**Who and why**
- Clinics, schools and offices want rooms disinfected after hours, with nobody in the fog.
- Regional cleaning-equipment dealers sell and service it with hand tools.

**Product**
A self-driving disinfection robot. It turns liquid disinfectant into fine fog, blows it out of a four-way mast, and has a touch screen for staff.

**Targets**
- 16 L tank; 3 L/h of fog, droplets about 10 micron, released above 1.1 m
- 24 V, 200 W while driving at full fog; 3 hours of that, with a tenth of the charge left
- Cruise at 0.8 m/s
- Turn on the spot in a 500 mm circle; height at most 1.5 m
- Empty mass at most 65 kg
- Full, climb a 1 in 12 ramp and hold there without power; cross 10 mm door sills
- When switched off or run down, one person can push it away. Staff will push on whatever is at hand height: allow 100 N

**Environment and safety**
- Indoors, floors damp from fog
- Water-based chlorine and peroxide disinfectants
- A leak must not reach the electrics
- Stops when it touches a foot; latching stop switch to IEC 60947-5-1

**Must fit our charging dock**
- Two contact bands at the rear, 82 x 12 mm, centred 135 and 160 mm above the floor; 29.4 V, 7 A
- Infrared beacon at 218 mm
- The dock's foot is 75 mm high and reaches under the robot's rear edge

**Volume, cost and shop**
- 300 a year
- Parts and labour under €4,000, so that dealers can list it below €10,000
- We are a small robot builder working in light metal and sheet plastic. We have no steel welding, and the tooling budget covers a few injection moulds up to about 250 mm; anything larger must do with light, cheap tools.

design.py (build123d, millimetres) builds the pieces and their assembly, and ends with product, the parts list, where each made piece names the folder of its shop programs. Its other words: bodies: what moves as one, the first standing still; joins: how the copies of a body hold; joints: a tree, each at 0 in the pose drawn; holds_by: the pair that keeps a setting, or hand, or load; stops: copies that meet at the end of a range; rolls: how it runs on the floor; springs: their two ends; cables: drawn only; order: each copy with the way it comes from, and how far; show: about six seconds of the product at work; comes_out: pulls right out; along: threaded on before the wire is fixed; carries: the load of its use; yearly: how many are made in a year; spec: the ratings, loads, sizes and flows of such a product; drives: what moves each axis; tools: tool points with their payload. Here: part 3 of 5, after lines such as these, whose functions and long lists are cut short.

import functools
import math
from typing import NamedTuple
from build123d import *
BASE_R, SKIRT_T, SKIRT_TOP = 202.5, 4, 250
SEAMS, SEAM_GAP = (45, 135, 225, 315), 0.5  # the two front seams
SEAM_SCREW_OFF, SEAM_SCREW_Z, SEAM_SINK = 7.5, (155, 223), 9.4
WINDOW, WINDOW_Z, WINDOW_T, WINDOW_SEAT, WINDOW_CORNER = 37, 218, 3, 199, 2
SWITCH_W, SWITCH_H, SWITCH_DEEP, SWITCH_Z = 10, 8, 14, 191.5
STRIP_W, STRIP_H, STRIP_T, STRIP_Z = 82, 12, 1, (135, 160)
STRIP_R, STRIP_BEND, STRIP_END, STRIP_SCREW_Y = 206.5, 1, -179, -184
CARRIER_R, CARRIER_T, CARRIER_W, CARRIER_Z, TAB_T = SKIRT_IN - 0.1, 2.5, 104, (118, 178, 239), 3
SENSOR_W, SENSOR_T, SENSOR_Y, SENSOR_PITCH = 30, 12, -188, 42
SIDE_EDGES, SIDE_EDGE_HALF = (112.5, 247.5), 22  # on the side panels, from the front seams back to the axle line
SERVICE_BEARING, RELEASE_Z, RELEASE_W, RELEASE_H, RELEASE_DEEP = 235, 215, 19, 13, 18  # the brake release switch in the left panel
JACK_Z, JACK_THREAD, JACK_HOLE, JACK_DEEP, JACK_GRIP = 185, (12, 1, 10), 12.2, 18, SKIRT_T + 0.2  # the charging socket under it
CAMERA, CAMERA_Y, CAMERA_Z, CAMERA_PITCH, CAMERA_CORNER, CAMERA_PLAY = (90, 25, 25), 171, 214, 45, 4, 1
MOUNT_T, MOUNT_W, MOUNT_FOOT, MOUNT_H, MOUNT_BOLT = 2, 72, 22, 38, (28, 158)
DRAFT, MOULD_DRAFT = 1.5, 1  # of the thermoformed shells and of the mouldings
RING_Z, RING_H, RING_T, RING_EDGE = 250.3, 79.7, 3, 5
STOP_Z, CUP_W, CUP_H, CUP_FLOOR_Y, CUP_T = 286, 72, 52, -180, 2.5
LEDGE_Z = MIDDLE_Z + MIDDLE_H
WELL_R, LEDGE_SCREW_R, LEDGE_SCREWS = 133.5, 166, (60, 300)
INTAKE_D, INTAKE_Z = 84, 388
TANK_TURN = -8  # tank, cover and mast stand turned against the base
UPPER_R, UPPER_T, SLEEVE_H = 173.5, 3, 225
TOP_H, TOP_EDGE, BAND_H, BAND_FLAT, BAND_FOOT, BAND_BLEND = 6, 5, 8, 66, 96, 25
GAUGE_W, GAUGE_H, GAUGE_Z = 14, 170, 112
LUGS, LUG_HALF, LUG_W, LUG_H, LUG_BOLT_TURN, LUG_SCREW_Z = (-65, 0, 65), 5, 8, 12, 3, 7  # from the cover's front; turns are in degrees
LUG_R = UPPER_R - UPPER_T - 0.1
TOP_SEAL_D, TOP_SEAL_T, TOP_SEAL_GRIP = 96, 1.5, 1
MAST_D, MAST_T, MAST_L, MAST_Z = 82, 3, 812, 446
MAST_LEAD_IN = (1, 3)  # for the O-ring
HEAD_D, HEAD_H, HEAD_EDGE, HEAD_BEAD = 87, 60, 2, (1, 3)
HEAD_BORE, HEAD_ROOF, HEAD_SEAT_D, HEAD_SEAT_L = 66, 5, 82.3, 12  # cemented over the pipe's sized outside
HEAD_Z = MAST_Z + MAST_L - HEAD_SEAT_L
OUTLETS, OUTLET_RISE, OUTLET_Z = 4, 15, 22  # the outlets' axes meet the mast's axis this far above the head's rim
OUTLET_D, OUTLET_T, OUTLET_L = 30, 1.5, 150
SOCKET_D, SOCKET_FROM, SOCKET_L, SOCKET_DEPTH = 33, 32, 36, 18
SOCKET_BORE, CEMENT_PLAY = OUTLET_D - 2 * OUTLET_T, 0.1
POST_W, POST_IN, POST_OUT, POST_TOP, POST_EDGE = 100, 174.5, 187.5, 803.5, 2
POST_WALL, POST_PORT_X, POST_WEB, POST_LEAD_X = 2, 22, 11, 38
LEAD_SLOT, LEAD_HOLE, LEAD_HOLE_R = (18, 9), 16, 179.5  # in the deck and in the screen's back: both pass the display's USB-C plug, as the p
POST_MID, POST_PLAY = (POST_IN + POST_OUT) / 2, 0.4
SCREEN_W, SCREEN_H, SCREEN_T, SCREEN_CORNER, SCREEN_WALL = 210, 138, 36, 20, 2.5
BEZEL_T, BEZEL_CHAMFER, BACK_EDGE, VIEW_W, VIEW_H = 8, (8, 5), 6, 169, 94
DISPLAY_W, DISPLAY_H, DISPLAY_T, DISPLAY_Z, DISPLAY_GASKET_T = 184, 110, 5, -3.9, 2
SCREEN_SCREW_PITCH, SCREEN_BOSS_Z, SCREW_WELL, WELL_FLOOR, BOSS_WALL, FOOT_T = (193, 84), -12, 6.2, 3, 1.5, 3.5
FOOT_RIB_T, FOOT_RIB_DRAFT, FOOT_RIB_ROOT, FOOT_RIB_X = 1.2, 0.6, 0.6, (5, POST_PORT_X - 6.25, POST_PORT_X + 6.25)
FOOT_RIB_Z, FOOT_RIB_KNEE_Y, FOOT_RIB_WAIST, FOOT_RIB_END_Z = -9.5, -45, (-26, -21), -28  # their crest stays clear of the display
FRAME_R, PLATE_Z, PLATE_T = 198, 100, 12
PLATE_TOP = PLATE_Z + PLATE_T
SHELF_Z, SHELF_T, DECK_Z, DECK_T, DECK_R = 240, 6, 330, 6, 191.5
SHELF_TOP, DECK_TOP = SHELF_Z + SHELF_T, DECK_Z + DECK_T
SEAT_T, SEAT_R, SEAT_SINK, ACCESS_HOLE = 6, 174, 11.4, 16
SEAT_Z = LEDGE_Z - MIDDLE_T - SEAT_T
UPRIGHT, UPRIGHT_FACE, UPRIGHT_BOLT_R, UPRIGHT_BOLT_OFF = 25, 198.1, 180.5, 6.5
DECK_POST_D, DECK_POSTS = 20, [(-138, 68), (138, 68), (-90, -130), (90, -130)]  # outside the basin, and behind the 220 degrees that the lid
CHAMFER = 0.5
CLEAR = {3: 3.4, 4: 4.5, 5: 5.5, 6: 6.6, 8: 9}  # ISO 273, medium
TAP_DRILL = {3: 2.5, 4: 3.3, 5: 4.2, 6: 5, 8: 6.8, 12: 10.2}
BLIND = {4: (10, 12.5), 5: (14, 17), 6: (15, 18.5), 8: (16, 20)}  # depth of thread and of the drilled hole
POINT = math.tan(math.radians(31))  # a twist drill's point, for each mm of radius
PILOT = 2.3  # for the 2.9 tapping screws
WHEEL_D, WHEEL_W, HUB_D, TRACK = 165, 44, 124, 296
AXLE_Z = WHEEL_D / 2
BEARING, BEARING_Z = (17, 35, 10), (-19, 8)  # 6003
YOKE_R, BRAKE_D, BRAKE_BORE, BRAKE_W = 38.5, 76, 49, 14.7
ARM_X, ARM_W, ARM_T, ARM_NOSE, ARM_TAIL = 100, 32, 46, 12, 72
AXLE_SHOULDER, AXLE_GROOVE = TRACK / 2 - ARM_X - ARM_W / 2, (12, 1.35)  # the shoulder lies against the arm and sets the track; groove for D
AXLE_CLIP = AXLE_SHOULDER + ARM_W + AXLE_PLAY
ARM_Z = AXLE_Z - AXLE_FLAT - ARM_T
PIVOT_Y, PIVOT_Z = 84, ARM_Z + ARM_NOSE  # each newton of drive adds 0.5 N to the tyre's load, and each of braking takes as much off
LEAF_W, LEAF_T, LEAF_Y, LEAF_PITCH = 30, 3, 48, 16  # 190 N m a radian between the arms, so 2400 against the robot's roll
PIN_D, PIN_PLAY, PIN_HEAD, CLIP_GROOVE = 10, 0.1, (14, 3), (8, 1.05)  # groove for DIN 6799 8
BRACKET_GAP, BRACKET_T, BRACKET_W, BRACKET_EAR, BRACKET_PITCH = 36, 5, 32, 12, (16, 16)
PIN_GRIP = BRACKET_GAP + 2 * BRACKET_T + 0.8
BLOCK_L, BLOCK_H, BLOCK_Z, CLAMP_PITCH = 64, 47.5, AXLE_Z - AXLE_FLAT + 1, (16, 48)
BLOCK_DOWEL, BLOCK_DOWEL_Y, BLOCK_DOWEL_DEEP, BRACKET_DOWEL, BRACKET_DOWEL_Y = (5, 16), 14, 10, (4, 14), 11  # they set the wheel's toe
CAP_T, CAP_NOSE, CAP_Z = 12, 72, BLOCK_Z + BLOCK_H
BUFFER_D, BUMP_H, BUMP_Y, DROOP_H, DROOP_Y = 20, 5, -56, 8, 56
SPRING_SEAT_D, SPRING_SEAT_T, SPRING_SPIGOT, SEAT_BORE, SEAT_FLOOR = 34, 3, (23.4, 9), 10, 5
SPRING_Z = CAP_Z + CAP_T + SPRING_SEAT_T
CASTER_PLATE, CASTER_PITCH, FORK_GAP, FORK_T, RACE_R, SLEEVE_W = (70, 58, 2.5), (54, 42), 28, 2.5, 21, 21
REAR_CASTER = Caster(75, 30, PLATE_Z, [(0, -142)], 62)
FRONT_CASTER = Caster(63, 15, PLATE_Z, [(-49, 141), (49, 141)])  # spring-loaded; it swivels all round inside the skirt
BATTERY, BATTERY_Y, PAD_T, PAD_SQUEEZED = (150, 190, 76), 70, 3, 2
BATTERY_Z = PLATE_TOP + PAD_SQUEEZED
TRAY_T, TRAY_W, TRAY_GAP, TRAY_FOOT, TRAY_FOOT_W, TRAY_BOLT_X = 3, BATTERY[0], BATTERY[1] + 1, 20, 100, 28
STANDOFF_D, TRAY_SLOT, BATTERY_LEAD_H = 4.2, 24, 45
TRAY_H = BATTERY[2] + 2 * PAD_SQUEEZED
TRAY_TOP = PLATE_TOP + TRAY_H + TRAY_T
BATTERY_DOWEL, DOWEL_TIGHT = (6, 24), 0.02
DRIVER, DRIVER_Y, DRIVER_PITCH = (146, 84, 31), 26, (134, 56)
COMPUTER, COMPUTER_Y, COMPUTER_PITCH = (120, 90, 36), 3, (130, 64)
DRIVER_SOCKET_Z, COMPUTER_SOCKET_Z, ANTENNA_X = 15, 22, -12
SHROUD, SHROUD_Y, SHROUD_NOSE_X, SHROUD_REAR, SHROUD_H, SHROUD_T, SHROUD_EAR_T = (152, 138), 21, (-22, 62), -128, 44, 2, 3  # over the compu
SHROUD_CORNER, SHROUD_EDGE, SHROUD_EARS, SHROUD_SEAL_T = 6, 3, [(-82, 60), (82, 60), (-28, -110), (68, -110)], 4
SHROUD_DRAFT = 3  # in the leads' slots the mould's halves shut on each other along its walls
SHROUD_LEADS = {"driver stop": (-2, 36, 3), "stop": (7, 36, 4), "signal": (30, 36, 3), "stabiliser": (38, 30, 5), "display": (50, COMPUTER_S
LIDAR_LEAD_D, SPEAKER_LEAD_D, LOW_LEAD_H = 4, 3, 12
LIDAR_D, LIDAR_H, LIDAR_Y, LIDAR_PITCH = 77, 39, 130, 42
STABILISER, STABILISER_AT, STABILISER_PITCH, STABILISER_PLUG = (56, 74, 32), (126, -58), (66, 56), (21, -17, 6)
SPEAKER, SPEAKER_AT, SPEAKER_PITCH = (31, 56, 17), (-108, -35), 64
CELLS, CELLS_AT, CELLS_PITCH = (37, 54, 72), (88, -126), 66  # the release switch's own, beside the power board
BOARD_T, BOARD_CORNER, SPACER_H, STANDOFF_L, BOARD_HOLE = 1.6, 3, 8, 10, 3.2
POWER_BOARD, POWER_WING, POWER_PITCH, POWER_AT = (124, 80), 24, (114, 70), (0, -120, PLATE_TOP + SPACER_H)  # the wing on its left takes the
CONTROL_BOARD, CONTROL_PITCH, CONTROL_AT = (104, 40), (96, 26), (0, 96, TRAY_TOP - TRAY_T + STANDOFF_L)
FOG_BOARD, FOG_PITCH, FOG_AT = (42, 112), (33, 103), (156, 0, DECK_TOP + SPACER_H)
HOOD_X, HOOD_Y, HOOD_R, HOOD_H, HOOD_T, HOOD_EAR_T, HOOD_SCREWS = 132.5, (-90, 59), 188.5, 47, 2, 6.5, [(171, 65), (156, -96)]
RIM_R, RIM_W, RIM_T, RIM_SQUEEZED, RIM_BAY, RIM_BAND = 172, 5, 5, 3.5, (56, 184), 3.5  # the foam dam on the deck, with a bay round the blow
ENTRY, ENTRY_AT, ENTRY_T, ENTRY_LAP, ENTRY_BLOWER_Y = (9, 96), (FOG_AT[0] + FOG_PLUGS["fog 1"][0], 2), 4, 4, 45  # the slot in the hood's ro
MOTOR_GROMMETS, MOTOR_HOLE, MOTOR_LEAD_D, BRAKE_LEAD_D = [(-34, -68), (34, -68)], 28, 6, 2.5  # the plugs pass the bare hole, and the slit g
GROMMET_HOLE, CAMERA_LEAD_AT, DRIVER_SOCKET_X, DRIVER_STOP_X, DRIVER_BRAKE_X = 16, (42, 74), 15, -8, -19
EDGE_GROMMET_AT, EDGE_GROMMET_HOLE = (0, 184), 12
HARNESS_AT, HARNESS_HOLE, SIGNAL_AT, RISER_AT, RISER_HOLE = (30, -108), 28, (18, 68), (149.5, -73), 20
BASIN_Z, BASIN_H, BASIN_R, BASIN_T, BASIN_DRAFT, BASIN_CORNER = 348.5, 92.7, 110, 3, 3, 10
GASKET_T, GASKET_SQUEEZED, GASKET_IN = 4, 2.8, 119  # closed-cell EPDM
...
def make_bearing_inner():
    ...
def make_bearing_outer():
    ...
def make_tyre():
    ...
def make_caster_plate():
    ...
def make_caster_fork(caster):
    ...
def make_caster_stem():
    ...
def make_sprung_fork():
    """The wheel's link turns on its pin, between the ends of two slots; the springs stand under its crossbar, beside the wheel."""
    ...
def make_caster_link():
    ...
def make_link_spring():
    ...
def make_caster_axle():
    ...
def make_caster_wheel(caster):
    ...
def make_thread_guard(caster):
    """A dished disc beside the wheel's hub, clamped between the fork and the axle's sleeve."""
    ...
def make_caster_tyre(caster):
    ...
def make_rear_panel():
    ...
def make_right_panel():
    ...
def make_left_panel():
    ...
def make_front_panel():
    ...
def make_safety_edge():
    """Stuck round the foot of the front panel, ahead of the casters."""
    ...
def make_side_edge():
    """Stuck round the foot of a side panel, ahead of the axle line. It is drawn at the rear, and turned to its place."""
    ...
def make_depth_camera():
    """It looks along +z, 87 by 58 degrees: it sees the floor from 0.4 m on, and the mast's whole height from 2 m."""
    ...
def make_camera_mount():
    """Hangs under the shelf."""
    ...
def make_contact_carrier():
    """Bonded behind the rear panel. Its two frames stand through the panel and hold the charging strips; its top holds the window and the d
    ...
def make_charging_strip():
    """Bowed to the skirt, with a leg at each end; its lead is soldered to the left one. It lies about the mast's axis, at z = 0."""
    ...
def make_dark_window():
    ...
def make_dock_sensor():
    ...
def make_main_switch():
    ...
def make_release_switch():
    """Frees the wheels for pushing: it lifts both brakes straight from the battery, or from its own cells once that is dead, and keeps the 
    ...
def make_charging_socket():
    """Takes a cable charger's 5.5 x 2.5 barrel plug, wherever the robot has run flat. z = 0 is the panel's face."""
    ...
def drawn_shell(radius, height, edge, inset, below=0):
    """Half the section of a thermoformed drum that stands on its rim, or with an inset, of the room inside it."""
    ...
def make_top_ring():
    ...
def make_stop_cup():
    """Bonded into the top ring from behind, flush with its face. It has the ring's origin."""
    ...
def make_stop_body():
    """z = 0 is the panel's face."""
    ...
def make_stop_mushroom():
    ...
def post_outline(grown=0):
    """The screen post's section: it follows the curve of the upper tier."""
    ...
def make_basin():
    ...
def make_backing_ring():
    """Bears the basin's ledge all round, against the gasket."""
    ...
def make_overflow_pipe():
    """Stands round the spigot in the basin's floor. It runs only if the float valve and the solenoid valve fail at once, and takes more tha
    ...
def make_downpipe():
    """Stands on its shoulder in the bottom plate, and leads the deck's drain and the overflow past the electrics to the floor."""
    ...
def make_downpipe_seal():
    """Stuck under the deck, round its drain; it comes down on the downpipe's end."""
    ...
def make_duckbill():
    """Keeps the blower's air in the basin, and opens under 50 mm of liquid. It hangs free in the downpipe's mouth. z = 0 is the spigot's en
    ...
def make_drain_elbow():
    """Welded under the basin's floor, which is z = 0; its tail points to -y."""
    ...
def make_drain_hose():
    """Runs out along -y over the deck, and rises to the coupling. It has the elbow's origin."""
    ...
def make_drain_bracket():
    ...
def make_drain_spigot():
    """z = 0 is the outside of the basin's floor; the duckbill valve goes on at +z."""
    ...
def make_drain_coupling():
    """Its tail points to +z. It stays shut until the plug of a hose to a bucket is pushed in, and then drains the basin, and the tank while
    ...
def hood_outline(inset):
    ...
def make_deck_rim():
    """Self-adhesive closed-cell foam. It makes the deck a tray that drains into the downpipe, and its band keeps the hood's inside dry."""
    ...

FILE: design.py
def make_board_hood():
    """Shuts the atomizer board and the riser's hole off from drips. z = 0 is the top of the deck, on which its ears stand; its walls stand on the rim's band."""
    roof = HOOD_H - HOOD_T
    with BuildPart() as hood:
        extrude(hood_outline(0), HOOD_H)
        with BuildSketch():
            for x, y in HOOD_SCREWS:
                SlotCenterPoint((x, y - math.copysign(5, y)), (x, y), 11)
            add(discs({CLEAR[4]: HOOD_SCREWS}), mode=Mode.SUBTRACT)
        extrude(amount=HOOD_EAR_T)
        extrude(hood_outline(HOOD_T), roof, mode=Mode.SUBTRACT)
        extrude(hood_outline(-0.5), RIM_SQUEEZED, mode=Mode.SUBTRACT)
        with Locations((*ENTRY_AT, roof)):
            Box(*ENTRY, HOOD_T, align=UP, mode=Mode.SUBTRACT)
    return hood.part


def make_lead_seal():
    """Closed-cell foam that is stuck over the hood's slot, round the leads."""
    with BuildPart() as seal:  # a knife slits it from each hole to the edge
        with BuildSketch():
            RectangleRounded(ENTRY[0] + 2 * ENTRY_LAP, ENTRY[1] + 2 * ENTRY_LAP, 2)
            add(discs({FOG_LEAD_D: ENTRY_LEADS}), mode=Mode.SUBTRACT)
        extrude(amount=ENTRY_T)
    return seal.part


# ---------------------------------------------------------------- tank and upper tier
def tank_section(t):
    """Half the section of the tank, t inside its skin. The mast passes through the flue in its middle; the step underneath drops into the seat."""
    step = LEDGE_Z - TANK_Z
    return half_section((TANK_FLUE_R + TANK_DRAFT + t, t, TANK_CORNER - t), (TANK_STEP_R - 1 - t, t, TANK_CORNER - t), (TANK_STEP_R - t, step + t, 2 + t), (TANK_FOOT_R - t, step + t, TANK_HEEL - t),
                        (TANK_R - t, TANK_PARTING), (TANK_R - TANK_DRAFT - t, TANK_H - t, TANK_CORNER - t), (TANK_FLUE_R + TANK_DRAFT + t, TANK_H - t, TANK_CORNER - t), (TANK_FLUE_R + t, TANK_PARTING))


def tank_body(t):
    """Five furrows stiffen its top, and a notch in its step takes the seat's tongue."""
    long, wide, deep = FURROW
    with BuildPart() as body:
        revolve(tank_section(t), Axis.Z)
        for bearing in FURROWS:
            with BuildSketch(Pos(*polar(FILLER_R, bearing), TANK_H - deep - t)):
                SlotOverall(long + t / 2, wide + t / 2, rotation=bearing + 90)
            extrude(amount=deep + 1, taper=-60, mode=Mode.SUBTRACT)
        with BuildPart(mode=Mode.SUBTRACT) as notch:
            with BuildSketch(Rot(0, 0, KEY_TURN) * Pos(0, KEY_R - 2 * KEY_PLAY - t, LEDGE_Z - TANK_Z + t)):
                RectangleRounded(KEY_W + 2 * (KEY_PLAY + t), 2 * KEY_W, 6 + t, align=(Align.CENTER, Align.MIN))
            extrude(amount=TANK_Z - LEDGE_Z - t - 1, taper=-2)
            fillet(notch.edges().group_by(Axis.Z)[-1], 2 + t)
    return body.part


def make_tank():
    with BuildPart() as tank:
        add(tank_body(0))
        add(tank_body(TANK_T), mode=Mode.SUBTRACT)
        with Locations((*FILLER_AT, TANK_H)):
            Hole(FILLER_HOLE / 2, 2 * TANK_T)
        with Locations((0, -FEED_R, 0)):
            Hole(SPIGOT_HOLE / 2, 2 * TANK_T)
    return tank.part


def make_tank_spigot():
    """z = 0 is the outside of the tank's floor; the feed cup takes its end at +z."""
    r, stub, seat = SPIGOT_D / 2, (SPIGOT_HOLE - WELD_PLAY) / 2, SPIGOT_L - SPIGOT_LIP
    with BuildPart() as spigot:
        revolve(half_section((SPIGOT_BORE / 2, CHAMFER - WELD_STUB), (SPIGOT_BORE / 2 + CHAMFER, -WELD_STUB), (stub, -WELD_STUB), (stub, 0), (WELD_FLANGE / 2, 0), (WELD_FLANGE / 2, WELD_FLANGE_T), (r, WELD_FLANGE_T),
                             (r, seat), (r - 1, SPIGOT_L), (SPIGOT_MOUTH / 2, SPIGOT_L), (SPIGOT_MOUTH / 2, seat), (SPIGOT_BORE / 2, seat)), Axis.Z)
    return spigot.part


def make_tank_valve():
    """A cartridge that is pressed into the spigot. Its spring and the liquid shut the poppet when the tank is lifted off the feed cup's pin."""
    r, (seat, high), long = CARTRIDGE_D / 2, POPPET_SEAT, SPIGOT_L - SPIGOT_LIP + WELD_STUB
    with BuildPart() as valve:
        revolve(half_section((seat / 2, 0), (r, 0), (r, long), (r - 0.8, long), (r - 0.8, high), (seat / 2, high)), Axis.Z)
        with Locations((0, 0, long)):
            Box(SPIGOT_BORE - 1, 4, 3, align=DOWN)
            Hole(1.25, 3)
    return valve.part


def make_poppet():
    with BuildPart() as poppet:
        revolve(half_section((0, -POPPET_NOSE[1]), (POPPET_NOSE[0] / 2, -POPPET_NOSE[1]), (POPPET_NOSE[0] / 2, 0), (POPPET_D / 2, 0), (POPPET_D / 2, 1.5), (1.2, 3), (1.2, 17), (0, 17)), Axis.Z)
    return poppet.part


def make_filler_neck():
    """Threaded right through. Its shoulder lies under the cover, which so keeps the tank down."""
    stub, r = (FILLER_HOLE - WELD_PLAY) / 2, NECK_THREAD / 2
    with BuildPart() as neck:
        revolve(half_section((r, -WELD_STUB), (stub, -WELD_STUB), (stub, 0), (NECK_FLANGE / 2, 0), (NECK_FLANGE / 2, NECK_SHOULDER), (NECK_D / 2, NECK_SHOULDER), (NECK_D / 2, NECK_H - 1), (NECK_D / 2 - 1, NECK_H),
                             (r + CHAMFER, NECK_H), (r, NECK_H - CHAMFER)), Axis.Z)
    return neck.part


def make_filler_cap():
    """z = 0 bears on the seal, which is stretched into the thread's relief; the plug points to +z. Its rim is knurled, and a splash trap lies before its vent."""
    r, (root, relief), (trap, deep) = NECK_THREAD / 2, CAP_RELIEF, CAP_TRAP
    with BuildPart() as cap:
        revolve(half_section((CAP_VENT / 2, -CAP_H), (CAP_D / 2 - CAP_EDGE, -CAP_H), (CAP_D / 2, CAP_EDGE - CAP_H), (CAP_D / 2, 0), (root / 2, 0), (root / 2, relief), (r, relief), (r, CAP_PLUG - 2), (r - 2, CAP_PLUG),
                             (trap / 2, CAP_PLUG), (trap / 2, CAP_PLUG - deep), (CAP_VENT / 2, CAP_PLUG - deep)), Axis.Z)
    return cap.part


def make_upper_shell():
    with BuildPart() as sleeve:
        add(tube(2 * UPPER_R, UPPER_T, SLEEVE_H))
        with BuildSketch(facing(180, UPPER_R + 1, GAUGE_Z)):
            SlotOverall(GAUGE_H, GAUGE_W, rotation=90)
        extrude(amount=-10, mode=Mode.SUBTRACT)
        with Locations(*[facing(180 + turn, UPPER_R, LUG_SCREW_Z) for turn in LUGS]):
            Hole(CLEAR[4] / 2, 2 * UPPER_T)
    return sleeve.part


def make_cover_lug():
    """Screwed through the ledge to the tank seat. The cover is screwed to it, and steadies the mast 290 mm above its socket."""
    with BuildPart() as lug:
        revolve(wall_section(LUG_R - LUG_W, LUG_R, 0, LUG_H, -LUG_HALF), Axis.Z, 2 * LUG_HALF)
        extrude(discs({CLEAR[4]: [polar(LEDGE_SCREW_R, side * LUG_BOLT_TURN) for side in SIDES]}), LUG_H, mode=Mode.SUBTRACT)
        with Locations(facing(0, LUG_R, LUG_SCREW_Z)):
            Hole(2, 2 * LUG_W)
    return lug.part

def make_top_seal():
    """Bonded under the top, round the mast and round the filler neck: it keeps spills out."""
    return tube(TOP_SEAL_D, (TOP_SEAL_D - MAST_D + TOP_SEAL_GRIP) / 2, TOP_SEAL_T)


def make_level_window():
    with BuildPart() as pane:
        with BuildSketch():
            SlotOverall(GAUGE_H - 0.3, GAUGE_W - 0.3, rotation=90)
        extrude(amount=UPPER_T)
    return pane.part


def top_body(inset, below=0):
    """The lid of the upper tier with its raised band, or with an inset, the room under it."""
    low, high, shift = TOP_H - inset, TOP_H + BAND_H - inset, inset * math.tan(math.atan2(BAND_H, BAND_FOOT - BAND_FLAT) / 2)
    right = [(UPPER_R + 5, -below), (UPPER_R + 5, low), (BAND_FOOT - shift, low, BAND_BLEND + inset), (BAND_FLAT - shift, high, BAND_BLEND - inset)]
    with BuildPart() as top:
        extrude(half_section(*right, *[(-p[0], *p[1:]) for p in reversed(right)]), UPPER_R + 5, both=True)
        revolve(drawn_shell(UPPER_R, 40, TOP_EDGE, inset, 20), Axis.Z, mode=Mode.INTERSECT)
        fillet([e for e in top.edges() if e.bounding_box().min.Z > low - 0.1 and math.hypot((e @ 0.5).X, (e @ 0.5).Y) > UPPER_R - inset - 1], TOP_EDGE - inset)
    return top.part


def make_upper_top():
    with BuildPart() as top:
        add(top_body(0))
        add(top_body(UPPER_T, 1), mode=Mode.SUBTRACT)
        extrude(discs({MAST_D + 1: [(0, 0)], NECK_HOLE: [FILLER_AT]}), 2 * (TOP_H + BAND_H), mode=Mode.SUBTRACT)
    return top.part


# ---------------------------------------------------------------- mast
def make_mast():
    with BuildPart() as mast:
        add(tube(MAST_D, MAST_T, MAST_L))
        revolve(half_section((MAST_D / 2 - MAST_LEAD_IN[0], 0), (MAST_D / 2, 0), (MAST_D / 2, MAST_LEAD_IN[1])), Axis.Z, mode=Mode.SUBTRACT)
    return mast.part


OUTLET_PLACES = [Rot(0, 0, 360 / OUTLETS * k) * Pos(0, 0, OUTLET_Z) * Rot(90 - OUTLET_RISE, 0, 0) for k in range(OUTLETS)]


def make_head():
    r, bore, outer, (proud, high) = HEAD_SEAT_D / 2, HEAD_BORE / 2, HEAD_D / 2, HEAD_BEAD
    with BuildPart() as head:
        revolve(half_section((bore, HEAD_SEAT_L), (r, HEAD_SEAT_L), (r, CHAMFER), (r + CHAMFER, 0), (outer + proud, 0), (outer + proud, high - proud), (outer, high), (outer, HEAD_H, HEAD_EDGE),
                             (0, HEAD_H), (0, HEAD_H - HEAD_ROOF), (bore, HEAD_H - HEAD_ROOF)), Axis.Z)
        for place in OUTLET_PLACES:
            revolve(place * half_section((0, SOCKET_FROM - SOCKET_D / 2 * POINT), (SOCKET_D / 2, SOCKET_FROM), (SOCKET_D / 2, HEAD_D), (0, HEAD_D)), Axis.Z.located(place), mode=Mode.SUBTRACT)
    return head.part


def make_outlet_socket():
    r, seat = (SOCKET_D - CEMENT_PLAY) / 2, (OUTLET_D + CEMENT_PLAY) / 2
    with BuildPart() as socket:
        revolve(half_section((SOCKET_BORE / 2, 0), (r, 0), (r, SOCKET_L), (seat, SOCKET_L), (seat, SOCKET_L - SOCKET_DEPTH), (SOCKET_BORE / 2, SOCKET_L - SOCKET_DEPTH)), Axis.Z)
    return socket.part


def make_outlet():
    return tube(OUTLET_D, OUTLET_T, OUTLET_L)


# ---------------------------------------------------------------- screen: z = 0 is the bezel's face
def post_section():
    """Three chambers, and a screw port in each web between them."""
    with BuildSketch() as section:
        add(post_outline())
        with BuildSketch(mode=Mode.SUBTRACT):
            add(post_outline(-POST_WALL))
            with Locations(*POST_PORTS):
                Rectangle(POST_WEB, 30, mode=Mode.SUBTRACT)
        add(discs({TAP_DRILL[5]: POST_PORTS}), mode=Mode.SUBTRACT)
    return section.sketch


def make_screen_post():
    length = POST_TOP - DECK_TOP
    with BuildPart() as post:
        extrude(post_section(), length)
        extrude(discs({5: POST_PORTS}), BLIND[5][0], mode=Mode.SUBTRACT)
        extrude(Pos(0, 0, length) * discs({5: POST_PORTS}), -BLIND[5][0], mode=Mode.SUBTRACT)
    return post.part


def screen_outline(inset, z):
    with BuildSketch(Plane.XY.offset(z)) as sketch:
        RectangleRounded(SCREEN_W - 2 * inset, SCREEN_H - 2 * inset, SCREEN_CORNER - inset)
    return sketch.sketch


SCREEN_SCREWS = corners(SCREEN_SCREW_PITCH)


def bezel_room(wall):
    wide, deep = BEZEL_CHAMFER
    with BuildPart() as room:
        loft([screen_outline(wall, -BEZEL_T), screen_outline(wall + 0.1, -deep - 0.6 * wall), screen_outline(wide + 0.4 * wall, -wall)], ruled=True)
    return room.part


def make_bezel():
    wide, deep = BEZEL_CHAMFER
    with BuildPart() as bezel:
        loft([screen_outline(0, -BEZEL_T), screen_outline(0.05, -deep), screen_outline(wide, 0)], ruled=True)
        fillet(bezel.edges().group_by(Axis.Z)[-1], 6)
        add(bezel_room(SCREEN_WALL), mode=Mode.SUBTRACT)
        with BuildSketch():
            Rectangle(VIEW_W + 3, VIEW_H + 3)
        with BuildSketch(Plane.XY.offset(-SCREEN_WALL)):
            Rectangle(VIEW_W, VIEW_H)
        loft(mode=Mode.SUBTRACT)
        with BuildSketch(Plane.XY.offset(-SCREEN_WALL)):  # the rim that locates the display
            Rectangle(DISPLAY_W + 3.6, DISPLAY_H + 3.6)
            Rectangle(DISPLAY_W + 0.6, DISPLAY_H + 0.6, mode=Mode.SUBTRACT)
        extrude(amount=-2.8)
        with BuildSketch(Plane.XY.offset(SCREEN_BOSS_Z)):
            add(discs({5.8: SCREEN_SCREWS}))
        extrude(amount=-SCREEN_BOSS_Z - SCREEN_WALL + 0.1, taper=-MOULD_DRAFT)
        extrude(Pos(0, 0, SCREEN_BOSS_Z) * discs({PILOT: SCREEN_SCREWS}), -SCREEN_BOSS_Z - SCREEN_WALL, mode=Mode.SUBTRACT)
    return bezel.part


def back_body(inset):
    """The screen's back with the notch in which the post seats, or with an inset, the room inside it."""
    with BuildPart() as notch:
        with BuildSketch(Plane.XY.offset(-BEZEL_T)):
            Rectangle(POST_W + 2 * (POST_PLAY + inset), 2 * SCREEN_H)
        extrude(amount=-SCREEN_T, taper=-MOULD_DRAFT)
        split(bisect_by=Plane(SCREEN.inverse() * Pos(0, 0, POST_TOP + inset * FOOT_T / SCREEN_WALL)), keep=Keep.BOTTOM)
    with BuildPart() as body:
        extrude(screen_outline(inset, -BEZEL_T), BEZEL_T - SCREEN_T + inset, taper=MOULD_DRAFT)
        fillet(body.edges().group_by(Axis.Z)[0], BACK_EDGE - inset)
        add(notch.part, mode=Mode.SUBTRACT)
        heel = body.edges().filter_by(Axis.X).group_by(Axis.Z)[0].sort_by_distance((0, 0, 0))[0]
        fillet(heel, BACK_EDGE - inset)  # where the post's seat meets the back
    return body.part


def screw_wells(grown):
    """The wells in which the bezel's screws sit, or the bosses round them."""
    with BuildPart() as wells:
        with BuildSketch(Plane.XY.offset(SCREEN_BOSS_Z - WELL_FLOOR + grown * WELL_FLOOR / BOSS_WALL)):
            add(discs({SCREW_WELL + 2 * grown: SCREEN_SCREWS}))
        extrude(amount=-SCREEN_T, taper=-MOULD_DRAFT)
    return wells.part


def foot_ribs():
    """The robot is pushed by its screen. These ribs flank the post's screws and tie the foot to the back."""
    end = SCREEN_H / 2
    with BuildPart() as ribs:
        with BuildSketch(Plane.XY.offset(FOOT_RIB_Z)):
            with Locations(*[(side * x, 0) for side in SIDES for x in FOOT_RIB_X]):
                Rectangle(FOOT_RIB_T, SCREEN_H)
        extrude(amount=-SCREEN_T, taper=-FOOT_RIB_DRAFT)
        with BuildSketch(Plane.YZ):
            add(outline((-end, -SCREEN_T), (end, -SCREEN_T), (end, FOOT_RIB_END_Z), (*FOOT_RIB_WAIST, 10), (FOOT_RIB_KNEE_Y, FOOT_RIB_Z), (-end, FOOT_RIB_Z)))
        extrude(amount=POST_W / 2, both=True, mode=Mode.INTERSECT)
        add(back_body(1), mode=Mode.INTERSECT)
    return ribs.part


def screen_back_moulding():
    with BuildPart() as back:
        add(back_body(0))
        add(back_body(SCREEN_WALL), mode=Mode.SUBTRACT)
        add(foot_ribs())
        fillet(back.edges(Select.NEW), FOOT_RIB_ROOT)
        with BuildPart():  # bosses, their webs, and the ribs that press the display on its gasket
            add(screw_wells(BOSS_WALL))
            with BuildSketch(Plane.XY.offset(SCREEN_BOSS_Z)):
                with GridLocations(SCREEN_W - 5, SCREEN_SCREW_PITCH[1], 2, 2):
                    Rectangle(5, 4)
            extrude(amount=-SCREEN_T, taper=-0.6)
            with BuildSketch(Plane.XY.offset(DISPLAY_Z - DISPLAY_T)):
                with GridLocations(DISPLAY_W - 30, SCREEN_H - 20, 2, 2):
                    Rectangle(1.2, 20)
            extrude(amount=-SCREEN_T, taper=-0.6)
            add(back_body(1), mode=Mode.INTERSECT)
        add(screw_wells(0), mode=Mode.SUBTRACT)
        extrude(Pos(0, 0, SCREEN_BOSS_Z) * discs({BOARD_HOLE: SCREEN_SCREWS}), -WELL_FLOOR, mode=Mode.SUBTRACT)
    return back.part


def make_screen_back():
    with BuildPart() as back:
        add(screen_back_moulding())
        extrude(SCREEN.inverse() * Pos(0, 0, POST_TOP - 1) * discs({CLEAR[5]: POST_PORTS, LEAD_HOLE: [SCREEN_LEAD]}), FOOT_T + 2, mode=Mode.SUBTRACT)
    return back.part


def make_display():
    with BuildPart() as display:
        Box(DISPLAY_W, DISPLAY_H, DISPLAY_T, align=DOWN)
        with Locations((0, 10, -DISPLAY_T)):
            Box(140, 70, 11, align=DOWN)
    return display.part


def make_display_gasket():
    with BuildPart() as gasket:
        with BuildSketch():
            Rectangle(DISPLAY_W - 1, DISPLAY_H - 1)
            Rectangle(VIEW_W + 2, VIEW_H + 2, mode=Mode.SUBTRACT)
        extrude(amount=DISPLAY_GASKET_T)
    return gasket.part


# ---------------------------------------------------------------- electrics
def bare_board(size, pitch, wing=0):
    with BuildPart() as board:
        with BuildSketch():
            with Locations((-wing / 2, 0)):
                RectangleRounded(size[0] + wing, size[1], BOARD_CORNER)
            add(discs({BOARD_HOLE: corners(pitch)}), mode=Mode.SUBTRACT)
        extrude(amount=BOARD_T)
    return board.part


def make_power_board():
    return bare_board(POWER_BOARD, POWER_PITCH, POWER_WING)


def make_control_board():
    return bare_board(CONTROL_BOARD, CONTROL_PITCH)


def make_atomizer_board():
    return bare_board(FOG_BOARD, FOG_PITCH)


def make_battery():
    with BuildPart() as pack:
        Box(*BATTERY, align=UP)
        fillet(pack.edges(), 4)
    return pack.part


def finned_case(size, pitch, fins, thread):
    """A cast case with cooling fins on top and a fixing flange at each side."""
    w, l, h = size
    with BuildPart() as case:
        with BuildSketch():
            RectangleRounded(pitch[0] + 12, l, 4)
            add(discs({CLEAR[thread]: corners(pitch)}), mode=Mode.SUBTRACT)
        extrude(amount=3)
        with BuildSketch():
            RectangleRounded(min(w, pitch[0] - 10), l, 4)
        extrude(amount=h)
        with Locations((0, 0, h)):
            with GridLocations(8, 0, fins, 1):
                Box(5, l, 5, align=DOWN, mode=Mode.SUBTRACT)
    return case.part


def make_motor_driver():
    with BuildPart() as driver:
        add(finned_case(DRIVER, DRIVER_PITCH, 13, 3))
        with Locations(*[(x, -DRIVER[1] / 2, DRIVER_SOCKET_Z) for x in (MOTOR_GROMMETS[0][0], DRIVER_SOCKET_X, MOTOR_GROMMETS[1][0])]):
            Box(22, 12, 13)
        with Locations(*[(x, -DRIVER[1] / 2, DRIVER_SOCKET_Z) for x in (DRIVER_STOP_X, DRIVER_BRAKE_X)]):
            Box(8, 12, 6)
    return driver.part


def make_stabiliser():
    x, y, high = STABILISER_PLUG
    with BuildPart() as stabiliser:
        add(finned_case(STABILISER, STABILISER_PITCH, 4, 4))
        with Locations(*[(side * x, y, STABILISER[2]) for side in SIDES]):
            Box(10, 12, high, align=UP)
    return stabiliser.part


def make_computer():
    with BuildPart() as computer:
        add(finned_case(COMPUTER, COMPUTER_PITCH, 13, 4))
        with Locations(*[(x, -COMPUTER[1] / 2, COMPUTER_SOCKET_Z) for x in (18, 34, 50)], *[(x, COMPUTER[1] / 2, LOW_LEAD_H) for x in (0, SIGNAL_AT[0], CAMERA_LEAD_AT[0])]):
            Box(13, 6, 8)
        with Locations(Plane(origin=(ANTENNA_X, -COMPUTER[1] / 2, COMPUTER_SOCKET_Z), z_dir=(0, -1, 0))):
            Hole(3, 6)
    return computer.part


def shroud_body(inset):
    """The shroud's outside, or with an inset, the room under it."""
    left, right = SHROUD_NOSE_X
    with BuildPart() as body:
        with BuildSketch() as plan:
            with Locations((0, SHROUD_Y)):
                Rectangle(*SHROUD)
            with Locations((left, SHROUD_REAR)):
                Rectangle(right - left, -SHROUD_REAR, align=(Align.MIN, Align.MIN))
            fillet(plan.vertices(), SHROUD_CORNER)
            if inset:
                offset(amount=-inset)
        extrude(amount=SHROUD_H - inset, taper=SHROUD_DRAFT)
        fillet(body.edges().group_by(Axis.Z)[-1], SHROUD_EDGE - inset)
    return body.part


def lead_slots():
    """Open to the foot of the shroud's walls, so that it drops over the leads."""
    slots = [(facing(0, -SHROUD_REAR, 0, x), high, d) for x, high, d in SHROUD_LEADS.values()]
    slots += [(facing(180, SHROUD_Y + SHROUD[1] / 2, 0), LOW_LEAD_H, LIDAR_LEAD_D), (facing(270, SHROUD[0] / 2, 0, -SPEAKER_AT[1]), LOW_LEAD_H, SPEAKER_LEAD_D)]
    with BuildPart() as cutters:
        for wall, high, d in slots:
            half, top = d / 2 + 0.25, high + d / 2 + 0.25
            foot = half + top * math.tan(math.radians(0.6))
            extrude(wall * outline((-foot, 0), (foot, 0), (half, top, d / 2), (-half, top, d / 2)), 3 * SHROUD_T, both=True)
    return cutters.part


def make_computer_shroud():
    """Keeps drips and the room's fog off the computer's sockets and out of the shelf's bores; the computer's heat goes into the shelf. z = 0 is the top of the shelf."""
    with BuildPart() as shroud:
        add(shroud_body(0))
        with BuildSketch():
            for x, y in SHROUD_EARS:
                SlotCenterPoint((x - math.copysign(5, x), y), (x, y), 11)
        extrude(amount=SHROUD_EAR_T, taper=MOULD_DRAFT)
        extrude(discs({CLEAR[4]: SHROUD_EARS}), SHROUD_EAR_T, mode=Mode.SUBTRACT)
        add(shroud_body(SHROUD_T), mode=Mode.SUBTRACT)
        add(lead_slots(), mode=Mode.SUBTRACT)
    return shroud.part


def make_shroud_seal():
    """Closed-cell foam that is stuck over the slots in the shroud's rear wall, round the leads."""
    (left, right), flat = SHROUD_NOSE_X, SHROUD_H - SHROUD_EDGE
    with BuildPart() as seal:  # a knife slits it from each hole to the edge
        with BuildSketch():
            with Locations(((left + right) / 2, flat / 2)):
                RectangleRounded(right - left - 2 * SHROUD_CORNER, flat, 2)
            for x, high, d in SHROUD_LEADS.values():
                with Locations((x, high)):
                    Circle(d / 2, mode=Mode.SUBTRACT)
        extrude(amount=SHROUD_SEAL_T)
    return seal.part


def make_antenna():
    with BuildPart() as antenna:
        revolve(half_section((0, -5), (3, -5), (3, 0), (5, 0), (5, 14), (3.5, 70, 2), (0, 70)), Axis.Z)
    return antenna.part


def make_lidar():
    r = LIDAR_D / 2
    with BuildPart() as lidar:
        revolve(half_section((0, 0), (r, 0), (r, 3), (25, 3), (25, 18), (24, 19), (23, LIDAR_H, 4), (0, LIDAR_H)), Axis.Z)
        extrude(discs({CLEAR[3]: corners((LIDAR_PITCH, LIDAR_PITCH))}), 3, mode=Mode.SUBTRACT)
    return lidar.part


def make_release_cells():
    """A box of lithium cells that lifts the brakes once the battery has cut out."""
    with BuildPart() as cells:
        with BuildSketch():
            SlotCenterToCenter(CELLS_PITCH, 10, rotation=90)
            add(discs({CLEAR[3]: [(0, k * CELLS_PITCH / 2) for k in SIDES]}), mode=Mode.SUBTRACT)
        extrude(amount=3)
        Box(*CELLS, align=UP)
    return cells.part


def make_speaker():
    with BuildPart() as speaker:
        with BuildSketch():
            SlotCenterToCenter(SPEAKER_PITCH, 10, rotation=90)
            add(discs({CLEAR[3]: [(0, k * SPEAKER_PITCH / 2) for k in SIDES]}), mode=Mode.SUBTRACT)
        extrude(amount=3)
        Box(*SPEAKER, align=UP)
        with BuildSketch(Plane.XY.offset(SPEAKER[2])):
            SlotOverall(44, 24, rotation=90)
        extrude(amount=-2, mode=Mode.SUBTRACT)
    return speaker.part


# ---------------------------------------------------------------- standard parts
CAP_HEADS = {5: (8.5, 4), 6: (10, 5), 8: (13, 6)}  # head and key, ISO 4762
BUTTON_HEADS = {3: (5.7, 1.65, 2), 4: (7.6, 2.2, 2.5), 5: (9.5, 2.75, 3), 6: (10.5, 3.3, 4), 8: (14, 4.4, 5)}  # head, height and key, ISO 7380


def screw(head, d, length, key=0):
    """head: its profile, from the shank outward and up to the axis."""
    with BuildPart() as part:
        revolve(half_section((0, -length), (0.4 * d, -length), (d / 2, 0.1 * d - length), *head), Axis.Z)
        if key:
            with BuildSketch(Plane.XY.offset(head[-1][1])):
                RegularPolygon(key / 2, 6, major_radius=False)
            extrude(amount=-0.4 * d, mode=Mode.SUBTRACT)
    return part.part


@functools.cache
def make_cap_screw(d, length):
    head, key = CAP_HEADS[d]
    return screw([(d / 2, 0), (head / 2, 0), (head / 2, 0.9 * d), (head / 2 - 0.1 * d, d), (0, d)], d, length, key)


@functools.cache
def make_button_screw(d, length):
    head, high, key = BUTTON_HEADS[d]
    return screw([(d / 2, 0), (head / 2, 0), (head / 2, 0.15 * high), (0.4 * head, 0.62 * high), (0.23 * head, high), (0, high)], d, length, key)


@functools.cache
def make_countersunk_screw(d, length):
    return screw([(d / 2, -0.62 * d), (1.12 * d, 0), (0, 0)], d, length, BUTTON_HEADS[d][2])


@functools.cache
def make_tapping_screw(length):
    with BuildPart() as part:
        revolve(half_section((0, -length), (0.3, -length), (1.45, 2.3 - length), (1.45, 0), (2.75, 0), (2.75, 1.3), (1.8, 2.4), (0, 2.4)), Axis.Z)
        with Locations((0, 0, 2.4)):
            for turn in (0, 90):
                Box(3, 0.7, 1.4, rotation=(0, 0, turn), align=DOWN, mode=Mode.SUBTRACT)
    return part.part


def hexagon(flats, height, bore=0):
    with BuildPart() as part:
        with BuildSketch():
            RegularPolygon(flats / 2, 6, major_radius=False)
            if bore:
                Circle(bore / 2, mode=Mode.SUBTRACT)
        extrude(amount=height)
    return part.part


def make_hexagon_bolt(d, length, flats, head):
    with BuildPart() as bolt:
        add(hexagon(flats, head))
        Cylinder(d / 2, length, align=DOWN)
    return bolt.part


def make_nut(d, flats, height):
    return hexagon(flats, height, d)


def make_knurled_nut():
    with BuildPart() as nut:
        revolve(half_section((2, 0), (4, 0), (4, 5.2), (8, 5.2), (8, 9.2), (2, 9.2)), Axis.Z)
    return nut.part


def make_spacer():
    with BuildPart() as spacer:
        add(hexagon(5.5, SPACER_H))
        Cylinder(1.5, 5, align=DOWN)
        with Locations((0, 0, SPACER_H)):
            Hole(1.5, 6)
    return spacer.part


def make_standoff():
    return tube(STANDOFF_D, (STANDOFF_D - 3) / 2, STANDOFF_L)


def make_dowel(d, length):
    with BuildPart() as dowel:
        Cylinder(d / 2, length, align=UP)
        chamfer(dowel.edges().filter_by(GeomType.CIRCLE), min(CHAMFER, d / 10))
    return dowel.part


def make_e_clip(groove, outside, thickness):
    throat, mouth, r = 0.425 * groove, 0.55 * groove, outside / 2
    with BuildPart() as clip:
        with BuildSketch():
            Circle(r)
            Circle(groove / 2, mode=Mode.SUBTRACT)
            add(outline((0, throat), (0, -throat), (mouth / 2, -throat), (r + 1, -mouth), (r + 1, mouth), (mouth / 2, throat)), mode=Mode.SUBTRACT)
        extrude(amount=thickness)
    return clip.part


def make_o_ring(bore):
    with BuildPart() as ring:
        Torus(bore / 2 + 1, 1)
    return ring.part


def make_flat_seal(bore, d):
    return tube(d, (d - bore) / 2, SEAL_T)


def make_grommet(hole, sheet, wall=2.5):
    """Slit, so that it goes round leads that are in place."""
    r, bore = hole / 2, hole / 2 - wall
    with BuildPart() as grommet:
        revolve(half_section((bore, -2), (r, -2), (r + 1.5, 0), (r, 0), (r, sheet), (r + 3, sheet), (r + 3, sheet + 2, 1), (bore, sheet + 2)), Axis.Z)
    return grommet.part


def make_lead_bush():
    """Slit, so that it goes round the display's lead."""
    long, wide = LEAD_SLOT
    with BuildPart() as bush:
        for grown, amount in ((0.4, DECK_T), (4, -2)):
            with BuildSketch():
                SlotOverall(long + grown, wide + grown)
                Circle(2.6, mode=Mode.SUBTRACT)
            extrude(amount=amount)
    return bush.part


# ---------------------------------------------------------------- places
FLIP = Rot(180, 0, 0)
TURNED = Rot(0, 0, TANK_TURN)
HEAD = TURNED * Pos(0, 0, HEAD_Z)
TANK = TURNED * Pos(0, 0, TANK_Z)
NECK = TANK * Pos(*FILLER_AT, TANK_H)
CAP = NECK * Pos(0, 0, NECK_H + SEAL_SQUEEZED) * FLIP
SPIGOT = Pos(*FEED_AT, TANK_Z) * FLIP
TANK_VALVE = Pos(*FEED_AT, TANK_Z - SPIGOT_L + SPIGOT_LIP)
FEED_TAIL = Pos(*FEED_AT, LID_TOP) * facing(270, FEED_D / 2, LINE_H).location
SOLENOID = Pos(*VALVE_AT, LID_TOP) * facing(0, VALVE_SOCKET_D / 2, LINE_H).location
STRAINER = SOLENOID * Pos(0, 0, SOLENOID_L)
ELBOW = Pos(*DRAIN_AT, BASIN_Z) * Rot(0, 0, DRAIN_BEARING)
TOP_Z = LEDGE_Z + SLEEVE_H + CEMENT_PLAY
TAP = facing(DRAIN_BEARING, TAP_R, TAP_Z).location * Rot(0, 180, 0)
HOSE_TIES = [tail * Pos(0, 0, end - BARB_L - WAIST_L / 2) * Rot(0, 0, turn) for tail, end, turn in (
    (ELBOW * facing(0, 0, -ELBOW_DROP).location, ELBOW_L, 0), (TAP, TAP_L, 90), (FEED_TAIL, TAIL_L + 2, 90), (STRAINER, STRAINER_L + TAIL_L, 90))]
DEPTH_CAMERA = facing(180, CAMERA_Y, CAMERA_Z).location
RELEASE, JACK = (facing(SERVICE_BEARING, BASE_R, z).location for z in (RELEASE_Z, JACK_Z))
COVER_SCREWS = [facing(bearing, UPPER_R, LEDGE_Z + LUG_SCREW_Z).location for bearing in LUG_BEARINGS]
STOP = facing(0, -CUP_FLOOR_Y, STOP_Z).location
BLOWER = facing(180, BLOWER_Y, INTAKE_Z).location
WHEELS = [facing(side * 90, TRACK / 2, AXLE_Z).location for side in SIDES]
PINS = [facing(side * 90, ARM_X - BRACKET_GAP / 2 - BRACKET_T, PIVOT_Z, side * PIVOT_Y).location for side in SIDES]
REAR_SWIVELS, FRONT_SWIVELS = ([Pos(x, y, c.high) * Rot(0, 0, c.swivel) for x, y in c.places] for c in (REAR_CASTER, FRONT_CASTER))
REAR_ROLLERS, FRONT_ROLLERS = ([swivel * Pos(0, -c.trail, c.d / 2 - c.high) * Rot(0, 90, 0) for swivel in swivels] for c, swivels in ((REAR_CASTER, REAR_SWIVELS), (FRONT_CASTER, FRONT_SWIVELS)))
SEAM_SCREWS = [facing(seam, BASE_R - SEAM_SINK / 2 + 1.12 * 4, z, side * SEAM_SCREW_OFF).location for seam in SEAMS for side in SIDES for z in SEAM_SCREW_Z]
BOARD_SCREWS = [(*p, at[2] + BOARD_T) for places, at in ((POWER_SCREWS, POWER_AT), (CONTROL_SCREWS, CONTROL_AT), (FOG_SCREWS, FOG_AT)) for p in places]


def on(places, z, piece):
    return [Pos(x, y, z) * piece for x, y in places]


def under(places, z, piece):
    return [Pos(x, y, z) * FLIP * piece for x, y in places]


def at_each(places, piece):
    return [place * piece for place in places]


if __name__ == "__main__":
    assembly = Compound(children=[
        Pos(0, 0, PLATE_Z) * make_bottom_plate(),  # Bottom plate-1
        *at_each([Rot(0, 0, seam) * Pos(0, UPRIGHT / 2 - UPRIGHT_FACE, PLATE_TOP) for seam in SEAMS], make_upright()),  # Upright
        *under(UPRIGHT_BOLTS, PLATE_Z, make_cap_screw(6, 25)),  # Upright bolt
        Pos(0, 0, SHELF_Z) * make_shelf(),  # Shelf-1
        *on(UPRIGHT_BOLTS, SHELF_TOP, make_button_screw(6, 16)),  # Shelf screw
        *on(DECK_POSTS, SHELF_TOP, make_deck_post()),  # Deck post
        *under(DECK_POSTS, SHELF_Z, make_button_screw(8, 16)),  # Deck post screw
        *on(DECK_POSTS, DECK_TOP, make_button_screw(8, 16)),  # Deck post screw
        Pos(0, 0, DECK_Z) * make_deck(),  # Deck-1
        *on(SEAT_POSTS, DECK_TOP, make_seat_post()),  # Seat post
        *under(SEAT_POSTS, DECK_Z, make_button_screw(5, 16)),  # Seat post screw
        Pos(0, 0, SEAT_Z) * make_tank_seat(),  # Tank seat-1
        *on(SEAT_POSTS, SEAT_Z + SEAT_T - SEAT_SINK / 2 + 1.12 * 5, make_countersunk_screw(5, 16)),  # Tank seat screw

        *on(REAR_CASTER.places, REAR_CASTER.high, make_caster_plate()),  # Caster plate
        *at_each(REAR_SWIVELS, make_caster_fork(REAR_CASTER)),  # Caster fork
        *at_each(REAR_ROLLERS, make_caster_axle()),  # Caster axle
        *at_each([roller * turn for roller in REAR_ROLLERS for turn in (Location(), FLIP)], make_thread_guard(REAR_CASTER)),  # Caster thread guard
        *at_each(REAR_ROLLERS, make_caster_wheel(REAR_CASTER)),  # Caster wheel
        *at_each(REAR_ROLLERS, make_caster_tyre(REAR_CASTER)),  # Caster tyre
        *under(REAR_BOLTS, REAR_CASTER.high - CASTER_PLATE[2], make_hexagon_bolt(6, 12, 10, 4)),  # Caster bolt
        *on(FRONT_CASTER.places, FRONT_CASTER.high, make_caster_stem()),  # Front caster stem
        *at_each(FRONT_SWIVELS, make_sprung_fork()),  # Front caster fork
        *at_each(FRONT_SWIVELS, make_caster_link()),  # Front caster link
        *at_each([swivel * Pos(at) for swivel in FRONT_SWIVELS for at in LINK_SPRINGS], make_link_spring()),  # Front caster spring
        *at_each(FRONT_ROLLERS, make_caster_axle()),  # Front caster axle
        *at_each([roller * turn for roller in FRONT_ROLLERS for turn in (Location(), FLIP)], make_thread_guard(FRONT_CASTER)),  # Front caster thread guard
        *at_each(FRONT_ROLLERS, make_caster_wheel(FRONT_CASTER)),  # Front caster wheel
        *at_each(FRONT_ROLLERS, make_caster_tyre(FRONT_CASTER)),  # Front caster tyre

        *under(PIVOTS, PLATE_Z, make_pivot_bracket()),  # Pivot bracket
        *under(BRACKET_BOLTS, PLATE_Z - BRACKET_T, make_cap_screw(6, 16)),  # Bracket bolt
        *on(BRACKET_DOWELS, PLATE_Z - BRACKET_T, make_dowel(*BRACKET_DOWEL)),  # Bracket dowel
        *on(SPRINGS, ARM_Z, make_swing_arm()),  # Swing arm

        Pos(0, LEAF_Y, PIVOT_Z - LEAF_T / 2) * make_anti_roll_leaf(),  # Anti-roll leaf-1
        *under(LEAF_BOLTS, PIVOT_Z - LEAF_T / 2, make_cap_screw(6, 16)),  # Leaf bolt
        *at_each([Pos(side * ARM_X + end * ARM_W / 2, PIVOT_Y, PIVOT_Z) * Rot(0, -90 * end, 0) for side in SIDES for end in SIDES], make_pivot_bush()),  # Pivot bush
        *at_each(PINS, make_pivot_pin()),  # Pivot pin
        *at_each([pin * Pos(0, 0, PIN_GRIP + 0.02) * Rot(0, 0, 90) for pin in PINS], make_e_clip(CLIP_GROOVE[0], 16, 1)),  # Pivot clip
        *on(SPRINGS, BLOCK_Z, make_axle_block()),  # Axle block
        *on([(x, y) for x, _ in SPRINGS for _, y in BLOCK_DOWELS], ARM_Z + ARM_T - BLOCK_DOWEL[1] / 2, make_dowel(*BLOCK_DOWEL)),  # Block dowel
        *at_each([wheel * Pos(0, 0, -AXLE_CLIP - AXLE_GROOVE[1] + 0.02) for wheel in WHEELS], make_e_clip(AXLE_GROOVE[0], 23, 1.3)),  # Axle clip
        *on(SPRINGS, CAP_Z, make_axle_cap()),  # Axle cap
        *on([p for at in SPRINGS for p in corners(CLAMP_PITCH, at)], CAP_Z + CAP_T, make_cap_screw(8, 75)),  # Clamp bolt
        *on(SPRINGS, CAP_Z + CAP_T, make_spring_seat()),  # Spring seat
        *under(SPRINGS, SHELF_Z, make_spring_seat()),  # Spring seat
        *on(SPRINGS, CAP_Z + CAP_T + SEAT_FLOOR, make_cap_screw(5, 10)),  # Spring seat screw
        *under(SPRINGS, SHELF_Z - SEAT_FLOOR, make_cap_screw(5, 10)),  # Spring seat screw
        *on(SPRINGS, SPRING_Z, make_spring()),  # Suspension spring
        *under([(side * ARM_X, BUMP_Y) for side in SIDES], PLATE_Z, make_buffer(BUMP_H)),  # Bump stop
        *on([(side * ARM_X, DROOP_Y) for side in SIDES], PLATE_TOP, make_buffer(DROOP_H)),  # Droop stop

        *at_each(WHEELS, make_hub_stator()),  # Hub stator
        *at_each([wheel * Pos(0, 0, 2) for wheel in WHEELS], make_hub_encoder()),  # Hub encoder
        *at_each([wheel * Pos(0, 0, -2 - BRAKE_W) for wheel in WHEELS], make_hub_brake()),  # Hub brake
        *at_each([wheel * Pos(0, 0, z) for wheel in WHEELS for z in BEARING_Z], make_bearing_inner()),  # Hub bearing inner ring
        *at_each([wheel * Pos(0, 0, z) for wheel in WHEELS for z in BEARING_Z], make_bearing_outer()),  # Hub bearing outer ring
        *at_each(WHEELS, make_hub_shell()),  # Hub rotor
        *at_each(WHEELS, make_hub_back_iron()),  # Hub back iron
        *at_each(WHEELS, make_hub_magnets()),  # Hub magnets
        *at_each(WHEELS, make_hub_cover()),  # Hub cover
        *at_each(WHEELS, make_hub_seal()),  # Hub seal
        *at_each(WHEELS, make_tyre()),  # Tyre

        *on(BATTERY_DOWELS, PLATE_Z, make_dowel(*BATTERY_DOWEL)),  # Battery dowel
        *at_each([Pos(0, BATTERY_Y, z) for z in (PLATE_TOP, PLATE_TOP + TRAY_H - PAD_T)], make_battery_pad()),  # Battery pad
        Pos(0, BATTERY_Y, BATTERY_Z) * make_battery(),  # Battery-1
        Pos(0, BATTERY_Y, PLATE_TOP) * make_tray(),  # Tray-1
        *on(TRAY_BOLTS, PLATE_TOP + TRAY_T, make_button_screw(6, 12)),  # Tray screw
        Pos(0, DRIVER_Y, TRAY_TOP) * make_motor_driver(),  # Motor driver-1
        *on(DRIVER_SCREWS, TRAY_TOP + 3, make_button_screw(3, 6)),  # Driver screw
        *on(CONTROL_SCREWS, TRAY_TOP - TRAY_T, make_standoff()),  # Standoff
        *on(POWER_SCREWS, PLATE_TOP, make_spacer()),  # Spacer
        *on(FOG_SCREWS, DECK_TOP, make_spacer()),  # Spacer
        Pos(POWER_AT) * make_power_board(),  # Power board-1
        Pos(*CELLS_AT, PLATE_TOP) * make_release_cells(),  # Release cells-1
        *on(CELLS_SCREWS, PLATE_TOP + 3, make_button_screw(3, 8)),  # Cells screw
        Pos(CONTROL_AT) * make_control_board(),  # Control board-1
        Pos(FOG_AT) * make_atomizer_board(),  # Atomizer board-1
        *at_each([Pos(p) for p in BOARD_SCREWS], make_button_screw(3, 6)),  # Board screw
        Pos(0, COMPUTER_Y, SHELF_TOP) * make_computer(),  # Computer-1
        *on(COMPUTER_SCREWS, SHELF_TOP + 3, make_button_screw(4, 8)),  # Computer screw
        facing(0, COMPUTER[1] / 2 - COMPUTER_Y, SHELF_TOP + COMPUTER_SOCKET_Z, ANTENNA_X).location * make_antenna(),  # Antenna-1
        Pos(0, 0, SHELF_TOP) * make_computer_shroud(),  # Computer shroud-1
        facing(0, -SHROUD_REAR, SHELF_TOP).location * Rot(-SHROUD_DRAFT, 0, 0) * make_shroud_seal(),  # Shroud seal-1
        *on(SHROUD_EARS, SHELF_TOP + SHROUD_EAR_T, make_button_screw(4, 8)),  # Shroud screw
        Pos(0, LIDAR_Y, SHELF_TOP) * make_lidar(),  # Lidar-1
        *on(LIDAR_SCREWS, SHELF_TOP + 3, make_button_screw(3, 8)),  # Lidar screw
        Pos(*SPEAKER_AT, SHELF_TOP) * make_speaker(),  # Speaker-1
        *on(SPEAKER_SCREWS, SHELF_TOP + 3, make_button_screw(3, 8)),  # Speaker screw
        Pos(*STABILISER_AT, SHELF_TOP) * make_stabiliser(),  # Stabiliser-1
        *on(STABILISER_SCREWS, SHELF_TOP + 3, make_button_screw(4, 8)),  # Stabiliser screw
        Pos(0, CAMERA_Y, SHELF_Z) * Rot(0, 180, 0) * make_camera_mount(),  # Camera mount-1
        *under(MOUNT_BOLTS, SHELF_Z - MOUNT_T, make_button_screw(4, 6)),  # Mount screw
        DEPTH_CAMERA * make_depth_camera(),  # Depth camera-1
        *at_each([DEPTH_CAMERA * Pos(x, y, -MOUNT_T) * FLIP for x, y in CAMERA_SCREWS], make_button_screw(3, 6)),  # Camera screw
        *on(MOTOR_GROMMETS, PLATE_Z, make_grommet(MOTOR_HOLE, PLATE_T, (MOTOR_HOLE - MOTOR_LEAD_D - 2 * BRAKE_LEAD_D - 1) / 2)),  # Motor grommet
        Pos(*EDGE_GROMMET_AT, PLATE_Z) * make_grommet(EDGE_GROMMET_HOLE, PLATE_T, 4),  # Edge grommet-1
        Pos(*OVERFLOW_AT, DOWNPIPE_Z) * make_downpipe(),  # Downpipe-1
        Pos(*HARNESS_AT, SHELF_Z) * make_grommet(HARNESS_HOLE, SHELF_T),  # Harness grommet-1
        *on(SHELF_HOLES[GROMMET_HOLE], SHELF_Z, make_grommet(GROMMET_HOLE, SHELF_T)),  # Shelf grommet
        Pos(*POST_LEAD, DECK_Z) * Rot(0, 0, POST_LEAD_BEARING) * make_lead_bush(),  # Lead bush-1
        Pos(*RISER_AT, DECK_Z) * make_grommet(RISER_HOLE, DECK_T),  # Riser grommet-1

        Location() * make_rear_panel(),  # Rear panel-1
        Location() * make_left_panel(),  # Left panel-1
        Location() * make_right_panel(),  # Right panel-1
        Location() * make_front_panel(),  # Front panel-1
        Location() * make_safety_edge(),  # Safety edge-1
        *at_each([Rot(0, 0, bearing) for bearing in SIDE_EDGES], make_side_edge()),  # Side edge
        *at_each(SEAM_SCREWS, make_countersunk_screw(4, 12)),  # Skirt screw
        Location() * make_contact_carrier(),  # Contact carrier-1
        *at_each([Pos(0, 0, z) for z in STRIP_Z], make_charging_strip()),  # Charging strip
        *at_each([Pos(side * STRIP_W / 2, STRIP_SCREW_Y, z) * Rot(0, 90 * side, 0) for side in SIDES for z in STRIP_Z], make_button_screw(3, 10)),  # Strip screw
        *at_each([Pos(side * (STRIP_W / 2 - STRIP_T - TAB_T + 0.15), STRIP_SCREW_Y, z) * Rot(0, -90 * side, 0) for side in SIDES for z in STRIP_Z], make_nut(3, 5.5, 4)),  # Strip nut
        facing(0, WINDOW_SEAT, WINDOW_Z).location * make_dark_window(),  # Dark window-1
        facing(0, -SENSOR_Y, WINDOW_Z).location * make_dock_sensor(),  # Dock sensor-1
        *at_each([facing(0, -SENSOR_Y - 2, WINDOW_Z, side * SENSOR_PITCH / 2).location * FLIP for side in SIDES], make_tapping_screw(9.5)),  # Sensor screw
        facing(0, BASE_R, SWITCH_Z).location * make_main_switch(),  # Main switch-1
        RELEASE * make_release_switch(),  # Release switch-1
        JACK * make_charging_socket(),  # Charging socket-1
        JACK * Pos(0, 0, -JACK_GRIP) * FLIP * make_nut(JACK_THREAD[0], 14, 2.5),  # Socket nut-1
        Pos(0, 0, RING_Z) * make_top_ring(),  # Top ring-1
        *under(RING_BOLTS, DECK_Z - RING_T, make_button_screw(4, 8)),  # Ring screw
        Pos(0, 0, RING_Z) * make_stop_cup(),  # Stop cup-1
        STOP * make_stop_body(),  # Stop switch-1
        STOP * make_stop_mushroom(),  # Stop button-1
        STOP * Pos(0, 0, -CUP_T - 4) * make_nut(22, 27, 4),  # Stop nut-1

        *on(BASIN_POSTS, DECK_TOP, make_basin_post()),  # Basin post
        *under(BASIN_POSTS, DECK_Z, make_button_screw(4, 12)),  # Basin post screw
        Pos(0, 0, DECK_TOP) * make_deck_rim(),  # Deck rim-1
        Pos(*OVERFLOW_AT, DECK_Z - GASKET_T) * make_downpipe_seal(),  # Downpipe seal-1
        Pos(0, 0, BACKING_Z) * make_backing_ring(),  # Backing ring-1
        Pos(0, 0, BASIN_Z) * make_basin(),  # Basin-1
        Pos(*OVERFLOW_AT, BASIN_Z) * FLIP * make_drain_spigot(),  # Drain spigot-1
        ELBOW * make_drain_elbow(),  # Drain elbow-1
        Rot(0, 0, DRAIN_BEARING + 180) * Pos(0, TAP_R, DECK_TOP) * make_drain_bracket(),  # Drain bracket-1
        *on(TAP_BOLTS, DECK_TOP + TAP_BRACKET_T, make_button_screw(4, 6)),  # Drain bracket screw
        TAP * make_drain_coupling(),  # Drain coupling-1
        TAP * Pos(0, 0, TAP_BRACKET_T) * make_nut(TAP_THREAD[0], 20, 5),  # Drain nut-1
        ELBOW * make_drain_hose(),  # Drain hose-1
        Pos(*OVERFLOW_AT, BASIN_Z + BASIN_T) * make_overflow_pipe(),  # Overflow pipe-1
        Pos(*OVERFLOW_AT, BASIN_Z - DRAIN_L) * make_duckbill(),  # Duckbill valve-1
